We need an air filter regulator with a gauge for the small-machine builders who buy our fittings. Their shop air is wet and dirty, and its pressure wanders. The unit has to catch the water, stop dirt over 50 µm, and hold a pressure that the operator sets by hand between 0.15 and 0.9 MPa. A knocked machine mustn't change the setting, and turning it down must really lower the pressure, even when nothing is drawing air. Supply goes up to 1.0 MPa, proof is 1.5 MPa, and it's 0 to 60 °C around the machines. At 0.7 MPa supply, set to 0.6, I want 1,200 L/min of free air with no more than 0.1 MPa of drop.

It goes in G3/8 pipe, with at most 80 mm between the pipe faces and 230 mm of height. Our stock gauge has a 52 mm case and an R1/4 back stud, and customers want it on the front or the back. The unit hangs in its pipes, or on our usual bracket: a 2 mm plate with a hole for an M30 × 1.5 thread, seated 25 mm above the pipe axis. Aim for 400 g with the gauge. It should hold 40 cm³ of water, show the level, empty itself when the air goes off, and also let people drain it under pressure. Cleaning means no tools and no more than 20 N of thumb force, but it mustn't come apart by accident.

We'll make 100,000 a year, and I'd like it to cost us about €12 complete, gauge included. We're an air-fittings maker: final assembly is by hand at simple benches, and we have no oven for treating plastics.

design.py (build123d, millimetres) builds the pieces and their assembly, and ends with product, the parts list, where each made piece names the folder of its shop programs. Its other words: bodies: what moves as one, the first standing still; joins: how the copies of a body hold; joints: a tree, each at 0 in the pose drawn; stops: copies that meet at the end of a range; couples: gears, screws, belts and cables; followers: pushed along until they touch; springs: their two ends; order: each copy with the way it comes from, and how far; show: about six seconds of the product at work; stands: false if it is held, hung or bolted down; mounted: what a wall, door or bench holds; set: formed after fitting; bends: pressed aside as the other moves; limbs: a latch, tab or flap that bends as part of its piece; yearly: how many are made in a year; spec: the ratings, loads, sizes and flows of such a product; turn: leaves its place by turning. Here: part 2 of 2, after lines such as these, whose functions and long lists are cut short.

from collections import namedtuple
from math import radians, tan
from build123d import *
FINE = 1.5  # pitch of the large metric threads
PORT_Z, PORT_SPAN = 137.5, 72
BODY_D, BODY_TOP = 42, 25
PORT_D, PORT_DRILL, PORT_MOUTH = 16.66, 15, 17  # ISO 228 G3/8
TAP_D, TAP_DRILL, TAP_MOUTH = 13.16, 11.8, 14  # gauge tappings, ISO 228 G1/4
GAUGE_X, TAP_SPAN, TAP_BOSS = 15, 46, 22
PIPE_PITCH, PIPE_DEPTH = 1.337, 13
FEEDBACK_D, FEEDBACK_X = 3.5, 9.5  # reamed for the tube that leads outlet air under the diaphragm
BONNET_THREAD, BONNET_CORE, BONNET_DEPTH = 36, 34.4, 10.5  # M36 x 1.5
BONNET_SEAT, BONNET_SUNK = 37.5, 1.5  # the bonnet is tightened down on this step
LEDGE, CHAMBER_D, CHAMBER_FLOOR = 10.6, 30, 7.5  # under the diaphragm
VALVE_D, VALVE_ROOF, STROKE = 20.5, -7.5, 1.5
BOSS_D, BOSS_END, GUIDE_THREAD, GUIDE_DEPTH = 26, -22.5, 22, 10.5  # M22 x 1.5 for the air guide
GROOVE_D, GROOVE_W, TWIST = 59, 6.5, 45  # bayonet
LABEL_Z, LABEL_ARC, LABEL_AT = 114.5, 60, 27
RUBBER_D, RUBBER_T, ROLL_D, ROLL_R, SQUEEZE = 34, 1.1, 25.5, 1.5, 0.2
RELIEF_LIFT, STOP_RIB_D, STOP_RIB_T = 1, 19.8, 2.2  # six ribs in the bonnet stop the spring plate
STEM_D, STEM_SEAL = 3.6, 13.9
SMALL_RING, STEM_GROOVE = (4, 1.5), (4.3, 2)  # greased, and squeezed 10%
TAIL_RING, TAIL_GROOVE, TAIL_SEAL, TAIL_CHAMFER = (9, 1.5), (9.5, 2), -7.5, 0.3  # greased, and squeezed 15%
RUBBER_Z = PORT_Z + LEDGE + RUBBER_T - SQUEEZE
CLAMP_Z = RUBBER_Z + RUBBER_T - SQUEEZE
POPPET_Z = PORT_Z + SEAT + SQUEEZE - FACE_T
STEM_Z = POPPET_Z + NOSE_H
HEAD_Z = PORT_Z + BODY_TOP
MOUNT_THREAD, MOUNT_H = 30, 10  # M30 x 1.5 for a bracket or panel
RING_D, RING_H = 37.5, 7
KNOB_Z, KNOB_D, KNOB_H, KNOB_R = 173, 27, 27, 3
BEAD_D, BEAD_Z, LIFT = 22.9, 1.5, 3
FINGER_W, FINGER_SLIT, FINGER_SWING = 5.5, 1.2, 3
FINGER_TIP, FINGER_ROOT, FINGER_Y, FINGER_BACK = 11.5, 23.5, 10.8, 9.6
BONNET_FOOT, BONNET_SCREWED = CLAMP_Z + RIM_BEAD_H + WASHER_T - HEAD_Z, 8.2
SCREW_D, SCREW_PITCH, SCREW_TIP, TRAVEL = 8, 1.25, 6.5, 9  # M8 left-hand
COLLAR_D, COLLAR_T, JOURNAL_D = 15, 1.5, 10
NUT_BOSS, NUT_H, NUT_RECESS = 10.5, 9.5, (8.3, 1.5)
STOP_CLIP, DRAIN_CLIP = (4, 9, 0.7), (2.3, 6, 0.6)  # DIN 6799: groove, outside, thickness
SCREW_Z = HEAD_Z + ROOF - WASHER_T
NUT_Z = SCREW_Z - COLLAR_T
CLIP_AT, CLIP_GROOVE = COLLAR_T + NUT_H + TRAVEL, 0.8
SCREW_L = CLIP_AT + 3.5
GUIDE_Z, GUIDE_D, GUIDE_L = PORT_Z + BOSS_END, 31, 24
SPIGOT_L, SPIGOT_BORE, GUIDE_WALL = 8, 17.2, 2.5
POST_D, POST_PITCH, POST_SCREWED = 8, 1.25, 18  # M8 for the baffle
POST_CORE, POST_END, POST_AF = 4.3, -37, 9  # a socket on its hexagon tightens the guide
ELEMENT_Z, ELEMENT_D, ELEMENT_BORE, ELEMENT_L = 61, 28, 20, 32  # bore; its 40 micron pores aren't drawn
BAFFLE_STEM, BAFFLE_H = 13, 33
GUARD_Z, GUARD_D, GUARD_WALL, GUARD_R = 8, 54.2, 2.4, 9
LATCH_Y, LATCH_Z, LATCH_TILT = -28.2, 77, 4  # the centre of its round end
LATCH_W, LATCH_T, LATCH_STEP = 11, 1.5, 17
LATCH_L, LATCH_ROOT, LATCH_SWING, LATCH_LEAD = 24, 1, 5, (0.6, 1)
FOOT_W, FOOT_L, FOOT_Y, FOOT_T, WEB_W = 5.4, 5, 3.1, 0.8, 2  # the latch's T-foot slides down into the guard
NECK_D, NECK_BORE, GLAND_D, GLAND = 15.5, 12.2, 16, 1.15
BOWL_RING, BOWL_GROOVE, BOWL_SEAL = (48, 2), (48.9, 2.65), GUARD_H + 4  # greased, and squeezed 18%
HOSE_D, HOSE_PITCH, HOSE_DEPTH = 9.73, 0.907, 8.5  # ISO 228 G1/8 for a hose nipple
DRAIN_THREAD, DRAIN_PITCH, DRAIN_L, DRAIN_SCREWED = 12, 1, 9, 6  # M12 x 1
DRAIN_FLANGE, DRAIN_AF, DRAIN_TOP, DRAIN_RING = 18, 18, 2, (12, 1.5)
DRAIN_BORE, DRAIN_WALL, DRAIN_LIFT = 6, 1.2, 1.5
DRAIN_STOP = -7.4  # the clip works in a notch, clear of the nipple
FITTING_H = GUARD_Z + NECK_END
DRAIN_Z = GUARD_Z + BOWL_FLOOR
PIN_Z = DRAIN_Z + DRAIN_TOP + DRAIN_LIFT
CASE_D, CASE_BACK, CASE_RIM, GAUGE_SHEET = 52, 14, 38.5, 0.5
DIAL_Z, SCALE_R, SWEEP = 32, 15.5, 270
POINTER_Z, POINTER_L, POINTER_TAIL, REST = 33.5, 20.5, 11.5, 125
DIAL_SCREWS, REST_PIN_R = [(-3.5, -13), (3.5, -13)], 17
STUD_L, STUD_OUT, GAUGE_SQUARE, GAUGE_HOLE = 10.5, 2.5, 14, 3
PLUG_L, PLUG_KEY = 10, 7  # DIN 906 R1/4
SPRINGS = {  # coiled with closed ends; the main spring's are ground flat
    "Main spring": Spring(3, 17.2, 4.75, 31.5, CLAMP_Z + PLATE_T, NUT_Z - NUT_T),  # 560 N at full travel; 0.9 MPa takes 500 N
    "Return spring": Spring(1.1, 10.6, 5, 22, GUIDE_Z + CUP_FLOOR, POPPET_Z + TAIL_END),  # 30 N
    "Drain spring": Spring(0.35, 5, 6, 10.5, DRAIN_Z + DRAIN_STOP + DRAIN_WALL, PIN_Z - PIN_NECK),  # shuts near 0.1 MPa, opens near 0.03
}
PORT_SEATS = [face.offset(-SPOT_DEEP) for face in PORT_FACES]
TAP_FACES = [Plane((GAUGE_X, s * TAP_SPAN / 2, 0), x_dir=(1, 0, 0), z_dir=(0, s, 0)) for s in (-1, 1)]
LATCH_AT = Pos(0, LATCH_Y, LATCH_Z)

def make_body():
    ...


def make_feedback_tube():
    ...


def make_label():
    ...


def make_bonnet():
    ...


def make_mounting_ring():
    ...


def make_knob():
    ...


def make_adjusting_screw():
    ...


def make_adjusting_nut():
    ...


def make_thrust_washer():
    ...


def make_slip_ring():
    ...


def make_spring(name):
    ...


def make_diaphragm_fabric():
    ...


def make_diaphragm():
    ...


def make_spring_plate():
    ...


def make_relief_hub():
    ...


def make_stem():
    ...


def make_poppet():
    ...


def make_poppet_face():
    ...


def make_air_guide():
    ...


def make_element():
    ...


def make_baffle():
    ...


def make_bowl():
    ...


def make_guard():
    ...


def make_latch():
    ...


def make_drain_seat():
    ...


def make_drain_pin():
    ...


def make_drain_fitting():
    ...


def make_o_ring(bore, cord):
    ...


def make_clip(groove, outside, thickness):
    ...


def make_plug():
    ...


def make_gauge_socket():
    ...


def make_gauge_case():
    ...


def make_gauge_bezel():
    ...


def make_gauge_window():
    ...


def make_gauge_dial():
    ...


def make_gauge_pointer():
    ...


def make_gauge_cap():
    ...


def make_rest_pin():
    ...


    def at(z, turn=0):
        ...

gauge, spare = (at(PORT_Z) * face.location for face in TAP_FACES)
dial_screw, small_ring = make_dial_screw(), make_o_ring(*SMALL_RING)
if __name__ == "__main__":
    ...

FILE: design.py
    assembly = Compound(children=[
        at(PORT_Z) * make_body(),  # Body-1
        Pos(FEEDBACK_X, 0, PORT_Z + CHAMBER_FLOOR) * make_feedback_tube(),  # Feedback tube-1
        at(LABEL_Z, LABEL_AT - 90) * make_label(),  # Label-1
        at(HEAD_Z) * make_bonnet(),  # Bonnet-1
        at(HEAD_Z) * make_mounting_ring(),  # Mounting ring-1
        at(KNOB_Z) * make_knob(),  # Knob-1
        at(SCREW_Z) * make_adjusting_screw(),  # Adjusting screw-1
        at(SCREW_Z) * make_thrust_washer(),  # Thrust washer-1
        at(NUT_Z) * make_adjusting_nut(),  # Adjusting nut-1
        at(SCREW_Z - CLIP_AT - STOP_CLIP[2]) * make_clip(*STOP_CLIP),  # Stop clip-1
        at(SPRINGS["Main spring"].low) * make_spring("Main spring"),  # Main spring-1
        at(CLAMP_Z) * make_spring_plate(),  # Spring plate-1
        at(CLAMP_Z) * make_slip_ring(),  # Slip ring-1
        at(CLAMP_Z - RUBBER_T) * make_diaphragm(),  # Diaphragm-1
        at(CLAMP_Z - RUBBER_T) * make_diaphragm_fabric(),  # Diaphragm fabric-1
        at(RUBBER_Z) * make_relief_hub(),  # Relief hub-1
        at(STEM_Z) * make_stem(),  # Stem-1
        at(STEM_Z + STEM_SEAL) * small_ring,  # Small O-ring-1
        at(POPPET_Z) * make_poppet(),  # Poppet-1
        at(POPPET_Z) * make_poppet_face(),  # Poppet face-1
        at(POPPET_Z + TAIL_SEAL) * make_o_ring(*TAIL_RING),  # Poppet O-ring-1
        at(SPRINGS["Return spring"].low) * make_spring("Return spring"),  # Return spring-1
        at(GUIDE_Z) * make_air_guide(),  # Air guide-1
        at(ELEMENT_Z) * make_element(),  # Filter element-1
        at(ELEMENT_Z) * make_baffle(),  # Baffle-1
        at(GUARD_Z) * make_bowl(),  # Bowl-1
        at(GUARD_Z + BOWL_SEAL) * make_o_ring(*BOWL_RING),  # Bowl O-ring-1
        at(GUARD_Z) * make_guard(),  # Guard-1
        at(GUARD_Z) * LATCH_AT * make_latch(),  # Latch-1
        at(DRAIN_Z) * make_drain_seat(),  # Drain seat-1
        at(DRAIN_Z - GLAND / 2) * make_o_ring(*DRAIN_RING),  # Drain O-ring-1
        at(PIN_Z) * make_drain_pin(),  # Drain pin-1
        at(PIN_Z - SMALL_RING[1] / 2) * small_ring,  # Small O-ring-2
        at(SPRINGS["Drain spring"].low) * make_spring("Drain spring"),  # Drain spring-1
        at(DRAIN_Z + DRAIN_STOP - DRAIN_CLIP[2]) * make_clip(*DRAIN_CLIP),  # Drain clip-1
        at(0) * make_drain_fitting(),  # Drain fitting-1
        spare * make_plug(),  # Plug-1
        gauge * make_gauge_socket(),  # Gauge socket-1
        gauge * make_gauge_case(),  # Gauge case-1
        gauge * make_gauge_bezel(),  # Gauge bezel-1
        gauge * make_gauge_window(),  # Gauge window-1
        gauge * make_gauge_dial(),  # Gauge dial-1
        gauge * make_gauge_pointer(),  # Gauge pointer-1
        gauge * at(POINTER_Z + GAUGE_SHEET) * make_gauge_cap(),  # Gauge cap-1
        *[gauge * Pos(x, y, DIAL_Z) * dial_screw for x, y in DIAL_SCREWS],  # Dial screw
        gauge * at(DIAL_Z, REST) * Pos(-0.87, REST_PIN_R) * make_rest_pin(),  # Rest pin-1
    ])


def thread(male, d, pitch, low, high, face=Plane.XY):
    return {"male": male, "d": d, "pitch": pitch, "from": list(face.offset(low).origin), "to": list(face.offset(high).origin)}


def axial(name, on, moves, limits, axis=(0, 0, -1), kind="slide", **more):
    return {"name": name, "type": kind, "on": on, "moves": moves, "at": [0, 0, PORT_Z], "axis": axis, "range": limits, **more}


def finger(name, angle):
    place = Rot(Z=angle) * Pos(0, -FINGER_Y, FINGER_ROOT)
    box = (place * Box(FINGER_W + 1, 5, FINGER_ROOT - FINGER_TIP + 1, align=(Align.CENTER, Align.CENTER, Align.MAX))).bounding_box()
    return {"name": name, "of": "Bonnet-1", "box": [list(box.min), list(box.max)], "at": list(place.position + (0, 0, HEAD_Z)),
            "axis": list(place.x_axis.direction), "range": [0, FINGER_SWING]}


def put(way, travel, *copies):
    return [{"put": [copy], "from": way, "travel": travel} for copy in copies]


def group(name, first, *steps):
    return {"group": name, "steps": [{"put": [first]}, *steps]}


POM, NYLON, STEEL, STAINLESS, NBR = "acetal (POM)", "PA6-GF30", "cold-heading steel C10C", "stainless steel 304", "rubber NBR"
BLACK, RED, WHITE = "#2b2b2d plastic", "#ee3348 plastic", "white plastic"
PIPE_TAPER = {"taper": "1:16"}  # ISO 7 R1/4, fitted with sealant
MADE = {  # material, finish, threads
    "Body": ("aluminium A380", "#15161d paint", thread(False, BONNET_THREAD, FINE, BODY_TOP - BONNET_SUNK, BODY_TOP - BONNET_DEPTH),
             thread(False, GUIDE_THREAD, FINE, BOSS_END, BOSS_END + GUIDE_DEPTH),
             *[thread(False, d, PIPE_PITCH, 0, -PIPE_DEPTH, face) for d, faces in ((PORT_D, PORT_SEATS), (TAP_D, TAP_FACES)) for face in faces]),
    "Feedback tube": (POM, WHITE),
    "Label": ("PET", WHITE),
    "Bonnet": (NYLON, BLACK, thread(True, BONNET_THREAD, FINE, -BONNET_SCREWED, -BONNET_SUNK), thread(True, MOUNT_THREAD, FINE, MOUNT_H, 0)),
    "Mounting ring": (POM, RED, thread(False, MOUNT_THREAD, FINE, 0, RING_H)),
    "Knob": (POM, BLACK),
    "Adjusting screw": (STEEL, "zinc steel", thread(True, SCREW_D, SCREW_PITCH, -SCREW_L, -COLLAR_T - SCREW_PITCH)),
    "Thrust washer": (POM, WHITE),
    "Adjusting nut": (STEEL, "zinc steel", thread(False, SCREW_D, SCREW_PITCH, -NUT_H, -NUT_RECESS[1])),
    "Main spring": ("spring steel", "blackened steel"),
    "Spring plate": (STAINLESS, "stainless steel"),
    "Slip ring": (POM, WHITE),
    "Diaphragm": (NBR, "black rubber"),
    "Diaphragm fabric": ("fabric", "black fabric"),
    "Relief hub": ("brass C260", "brass"),
    "Stem": (POM, WHITE),
    "Poppet": ("aluminium 6061-T6", "aluminium"),
    "Poppet face": (NBR, "black rubber"),
    "Return spring": (STAINLESS, "stainless steel"),
    "Air guide": (POM, WHITE, thread(True, GUIDE_THREAD, FINE, SPIGOT_L, 0), thread(True, POST_D, POST_PITCH, POST_END, POST_END + POST_SCREWED)),
    "Filter element": ("sintered bronze", "dark bronze"),
    "Baffle": (POM, BLACK, thread(False, POST_D, POST_PITCH, BAFFLE_H, BAFFLE_H - POST_SCREWED)),
    "Bowl": ("PA12", "clear"),
    "Guard": (NYLON, "#d2d1cd plastic"),
    "Latch": (POM, RED),
    "Drain seat": (POM, BLACK, thread(True, DRAIN_THREAD, DRAIN_PITCH, -DRAIN_L, DRAIN_SCREWED - DRAIN_L)),
    "Drain pin": (POM, WHITE),
    "Drain spring": (STAINLESS, "stainless steel"),
    "Drain fitting": (POM, BLACK, thread(False, DRAIN_THREAD, DRAIN_PITCH, FITTING_H, HOSE_DEPTH), thread(False, HOSE_D, HOSE_PITCH, 0, HOSE_DEPTH)),
}
GAUGE = {  # material, finish, estimated grams, threads
    "Gauge socket": ("brass", "brass", 32, thread(True, TAP_D, PIPE_PITCH, STUD_OUT, -STUD_L) | PIPE_TAPER),
    "Gauge case": ("mild steel S235", "black paint", 36), "Gauge bezel": ("mild steel S235", "black paint", 7),
    "Gauge dial": ("aluminium", "#e4eef8 paint", 3), "Gauge window": ("PC", "clear", 2.5),
    "Gauge pointer": ("aluminium", "black paint", 0.2), "Gauge cap": ("brass", "nickel", 0.1),
    "Dial screw": ("brass", "nickel", 0.1), "Rest pin": ("brass", "nickel", 0.02),
}
UP, DOWN, FRONT, BACK, SIDE = [0, 0, 1], [0, 0, -1], [0, -1, 0], [0, 1, 0], [-1, 0, 0]
FULL_TURN = 360 * TRAVEL / SCREW_PITCH

product = {
    "name": "Air filter regulator with gauge",
    "yearly": 100000,
    "pieces": {
        **{name: {"folder": name.lower().replace(" ", "_"), "material": material, "finish": finish, "threads": threads, "set": name == "Relief hub"}
           for name, (material, finish, *threads) in MADE.items()},
        **{name: {"bought": "back-entry pressure gauge 52, 0 to 1 MPa, R1/4", "material": material, "finish": finish, "grams": grams, "threads": threads}
           for name, (material, finish, grams, *threads) in GAUGE.items()},
        **{name: {"bought": f"ORING {bore}x{cord}", "material": NBR}
           for name, (bore, cord) in (("Small O-ring", SMALL_RING), ("Poppet O-ring", TAIL_RING), ("Bowl O-ring", BOWL_RING), ("Drain O-ring", DRAIN_RING))},
        "Stop clip": {"bought": f"DIN6799 {STOP_CLIP[0]}"},
        "Drain clip": {"bought": f"DIN6799 {DRAIN_CLIP[0]}", "material": "stainless spring steel 301"},
        "Plug": {"bought": "taper screw plug DIN906 R1/4, steel, hexagon socket 7", "material": "mild steel S235", "finish": "blackened steel",
                 "grams": 8.1, "threads": [thread(True, TAP_D, PIPE_PITCH, 0, -PLUG_L) | PIPE_TAPER]},
    },
    "bodies": {
        "frame": ["Body-1"],
        "screw": ["Adjusting screw-1", "Stop clip-1"],
        "knob": ["Knob-1"],
        "nut": ["Adjusting nut-1"],
        "hub": ["Relief hub-1", "Spring plate-1"],
        "poppet": ["Poppet-1", "Poppet face-1", "Poppet O-ring-1", "Stem-1", "Small O-ring-1"],
        "bowl": ["Guard-1", "Latch-1", "Bowl-1", "Bowl O-ring-1", "Drain seat-1", "Drain O-ring-1", "Drain fitting-1", "Drain spring-1"],
        "pin": ["Drain pin-1", "Small O-ring-2", "Drain clip-1"],
        "pointer": ["Gauge pointer-1", "Gauge cap-1"],
    },
    "joins": [["Label-1", "Body-1", "glue"], ["Relief hub-1", "Spring plate-1", "stake"], ["Stem-1", "Poppet-1", "snap"], ["Feedback tube-1", "Body-1", "press"],
              ["Poppet face-1", "Poppet-1", "overmould"], ["Diaphragm-1", "Diaphragm fabric-1", "overmould"], ["Latch-1", "Guard-1", "snap"]],
    "joints": [
        axial("set", "frame", "screw", [0, FULL_TURN], kind="hinge", after={"lift": LIFT}, holds_by=["Knob-1", "Bonnet-1"]),
        axial("lift", "screw", "knob", [0, LIFT], UP, holds_by=["Knob-1", "Bonnet-1"]),
        axial("nut", "frame", "nut", [0, TRAVEL]),
        axial("diaphragm", "frame", "hub", [-RELIEF_LIFT, STROKE], after={"lift": LIFT, "set": 720}, holds_by="load"),
        axial("valve", "frame", "poppet", [0, STROKE]),
        # at the end of its turn the bowl also pulls off downward
        axial("bayonet", "frame", "bowl", [0, TWIST], kind="hinge", after={"latch": LATCH_SWING}, holds_by=["Latch-1", "Body-1"]),
        axial("drain", "bowl", "pin", [0, DRAIN_LIFT], holds_by="load"),
        axial("pointer", "frame", "pointer", [0, REST + SWEEP / 2], BACK, "hinge", at=[GAUGE_X, -TAP_SPAN / 2 - POINTER_Z, PORT_Z], holds_by="load"),
    ],
    "limbs": [{"name": "latch", "of": "Latch-1", "box": [[-LATCH_W, -3, LATCH_ROOT], [LATCH_W, 4, LATCH_L + 1]],
               "at": [0, LATCH_Y, GUARD_Z + LATCH_Z + LATCH_ROOT], "axis": SIDE, "range": [0, LATCH_SWING]},
              finger("front finger", 0), finger("rear finger", 180)],
    "stops": [
        {"joint": "lift", "at": 0, "between": ["Knob-1", "Bonnet-1"]},
        {"joint": "lift", "at": LIFT, "between": ["Knob-1", "front finger"]},
        {"joint": "nut", "at": 0, "between": ["Adjusting nut-1", "Adjusting screw-1"]},
        {"joint": "nut", "at": TRAVEL, "between": ["Adjusting nut-1", "Stop clip-1"]},
        {"joint": "diaphragm", "at": -RELIEF_LIFT, "between": ["Spring plate-1", "Bonnet-1"]},
        {"joint": "diaphragm", "at": STROKE, "between": ["Relief hub-1", "Body-1"]},
        {"joint": "bayonet", "at": 0, "between": ["Guard-1", "Body-1"]},
        {"joint": "bayonet", "at": TWIST, "between": ["Guard-1", "Body-1"]},
        {"joint": "drain", "at": 0, "between": ["Drain clip-1", "Drain seat-1"]},
        {"joint": "drain", "at": DRAIN_LIFT, "between": ["Drain pin-1", "Drain seat-1"]},
        {"joint": "pointer", "at": 0, "between": ["Gauge pointer-1", "Rest pin-1"]},
    ],
    "couples": [{"follows": "nut", "drive": "set", "ratio": SCREW_PITCH / 360, "left": True, "between": ["Adjusting nut-1", "Adjusting screw-1"]}],
    "followers": [{"joint": "valve", "between": ["Stem-1", "Relief hub-1"], "toward": -1},
                  *[{"joint": name, "between": [name, "Knob-1"], "toward": -1} for name in ("front finger", "rear finger")]],
    "bends": [[layer, clamp] for layer in ("Diaphragm-1", "Diaphragm fabric-1") for clamp in ("Spring plate-1", "Relief hub-1")],
    "springs": [{"copy": f"{name}-1", "from": [low, [0, 0, SPRINGS[name].low]], "to": [high, [0, 0, SPRINGS[name].high]]}
                for name, low, high in (("Main spring", "hub", "nut"), ("Return spring", "frame", "poppet"), ("Drain spring", "bowl", "pin"))],
    "order": [  # poppet face and diaphragm are moulded on, O-rings are stretched on and threaded pieces are screwed in
        {"put": ["Body-1"]},
        group("valve", "Poppet-1", *put(UP, 25, "Poppet face-1", "Stem-1", "Small O-ring-1"), *put(DOWN, 10, "Poppet O-ring-1")),
        *put(DOWN, 60, "@valve", "Return spring-1", "Air guide-1", "Filter element-1", "Baffle-1"),
        group("diaphragm", "Diaphragm fabric-1", *put(DOWN, 10, "Diaphragm-1"), *put(UP, 10, "Spring plate-1"), *put(DOWN, 10, "Relief hub-1")),
        *put(UP, 30, "Feedback tube-1", "@diaphragm", "Slip ring-1", "Main spring-1"),
        group("head", "Adjusting screw-1", *put(DOWN, 30, "Adjusting nut-1"), *put(SIDE, 15, "Stop clip-1"), *put(UP, 55, "Thrust washer-1", "Bonnet-1")),
        *put(UP, 45, "@head", "Mounting ring-1", "Knob-1"),
        group("pin", "Drain pin-1", *put(DOWN, 20, "Small O-ring-2")),
        group("drain", "Drain seat-1", *put(UP, 20, "Drain spring-1", "@pin"), *put(SIDE, 15, "Drain clip-1"), *put(DOWN, 20, "Drain O-ring-1")),
        group("bowl", "Guard-1", {"put": ["Latch-1"], "path": [[0, 0, FOOT_L + 0.1], [0, -10, 0]]},
              *put(UP, 125, "Bowl-1", "@drain", "Bowl O-ring-1"), *put(DOWN, 15, "Drain fitting-1")),
        {"put": ["@bowl"], "turn": {"at": [0, 0, 0], "axis": DOWN, "angle": TWIST}, "from": DOWN, "travel": 80},
        *put(BACK, 20, "Plug-1"),
        {"put": [*(f"{name}-1" for name in GAUGE), "Dial screw-2"], "from": FRONT, "travel": 25},
        *put([1, -1, 0], 3, "Label-1"),
    ],
    "show": [
        {"move": {"drain": DRAIN_LIFT, "lift": LIFT}, "seconds": 0.8},
        {"move": {"set": 720, "diaphragm": STROKE, "pointer": 10}, "seconds": 1},
        {"move": {"set": 1800, "pointer": 115}, "seconds": 3},
        {"move": {"diaphragm": 0, "lift": 0, "pointer": 160}, "seconds": 1.2},
    ],
    "stands": False,
    "mounted": ["Body-1"],  # by its pipes; the bracket that goes under the ring is an option, and is left off
    "spec": {
        "size": [None, None, KNOB_Z + KNOB_H],
        "grams": 400,
        "mates": [["Body-1", f"{size} port", list(face.origin + (0, 0, PORT_Z)), list(face.z_dir)]
                  for size, faces in (("G3/8", PORT_SEATS), ("G1/4", TAP_FACES)) for face in faces] + [["Bonnet-1", "M30x1.5"]],
        "work": [{"drive": "set", "by": "hand", "out": "nut", "travel": TRAVEL, "newtons": 550}],
        "loads": [{"in": "Bowl-1", "bar": 10}, {"in": "Body-1", "bar": 10}],
        "flows": [
            {"of": "air", "bar": 10, "bore": 5.7, "in": [5 - PORT_SPAN / 2, 0, PORT_Z], "out": [ELEMENT_D / 2 + 3, 0, ELEMENT_Z + ELEMENT_L / 2],
             "open": {"drain": DRAIN_LIFT}},
            {"of": "air", "bar": 10, "bore": 5.7, "in": [ELEMENT_BORE / 2 - 2, 0, ELEMENT_Z + ELEMENT_L / 2], "out": [PORT_SPAN / 2 - 5, 0, PORT_Z],
             "open": {"set": 1440, "diaphragm": STROKE, "valve": STROKE}, "shut": {"diaphragm": 0, "valve": 0}},
        ],
    },
}
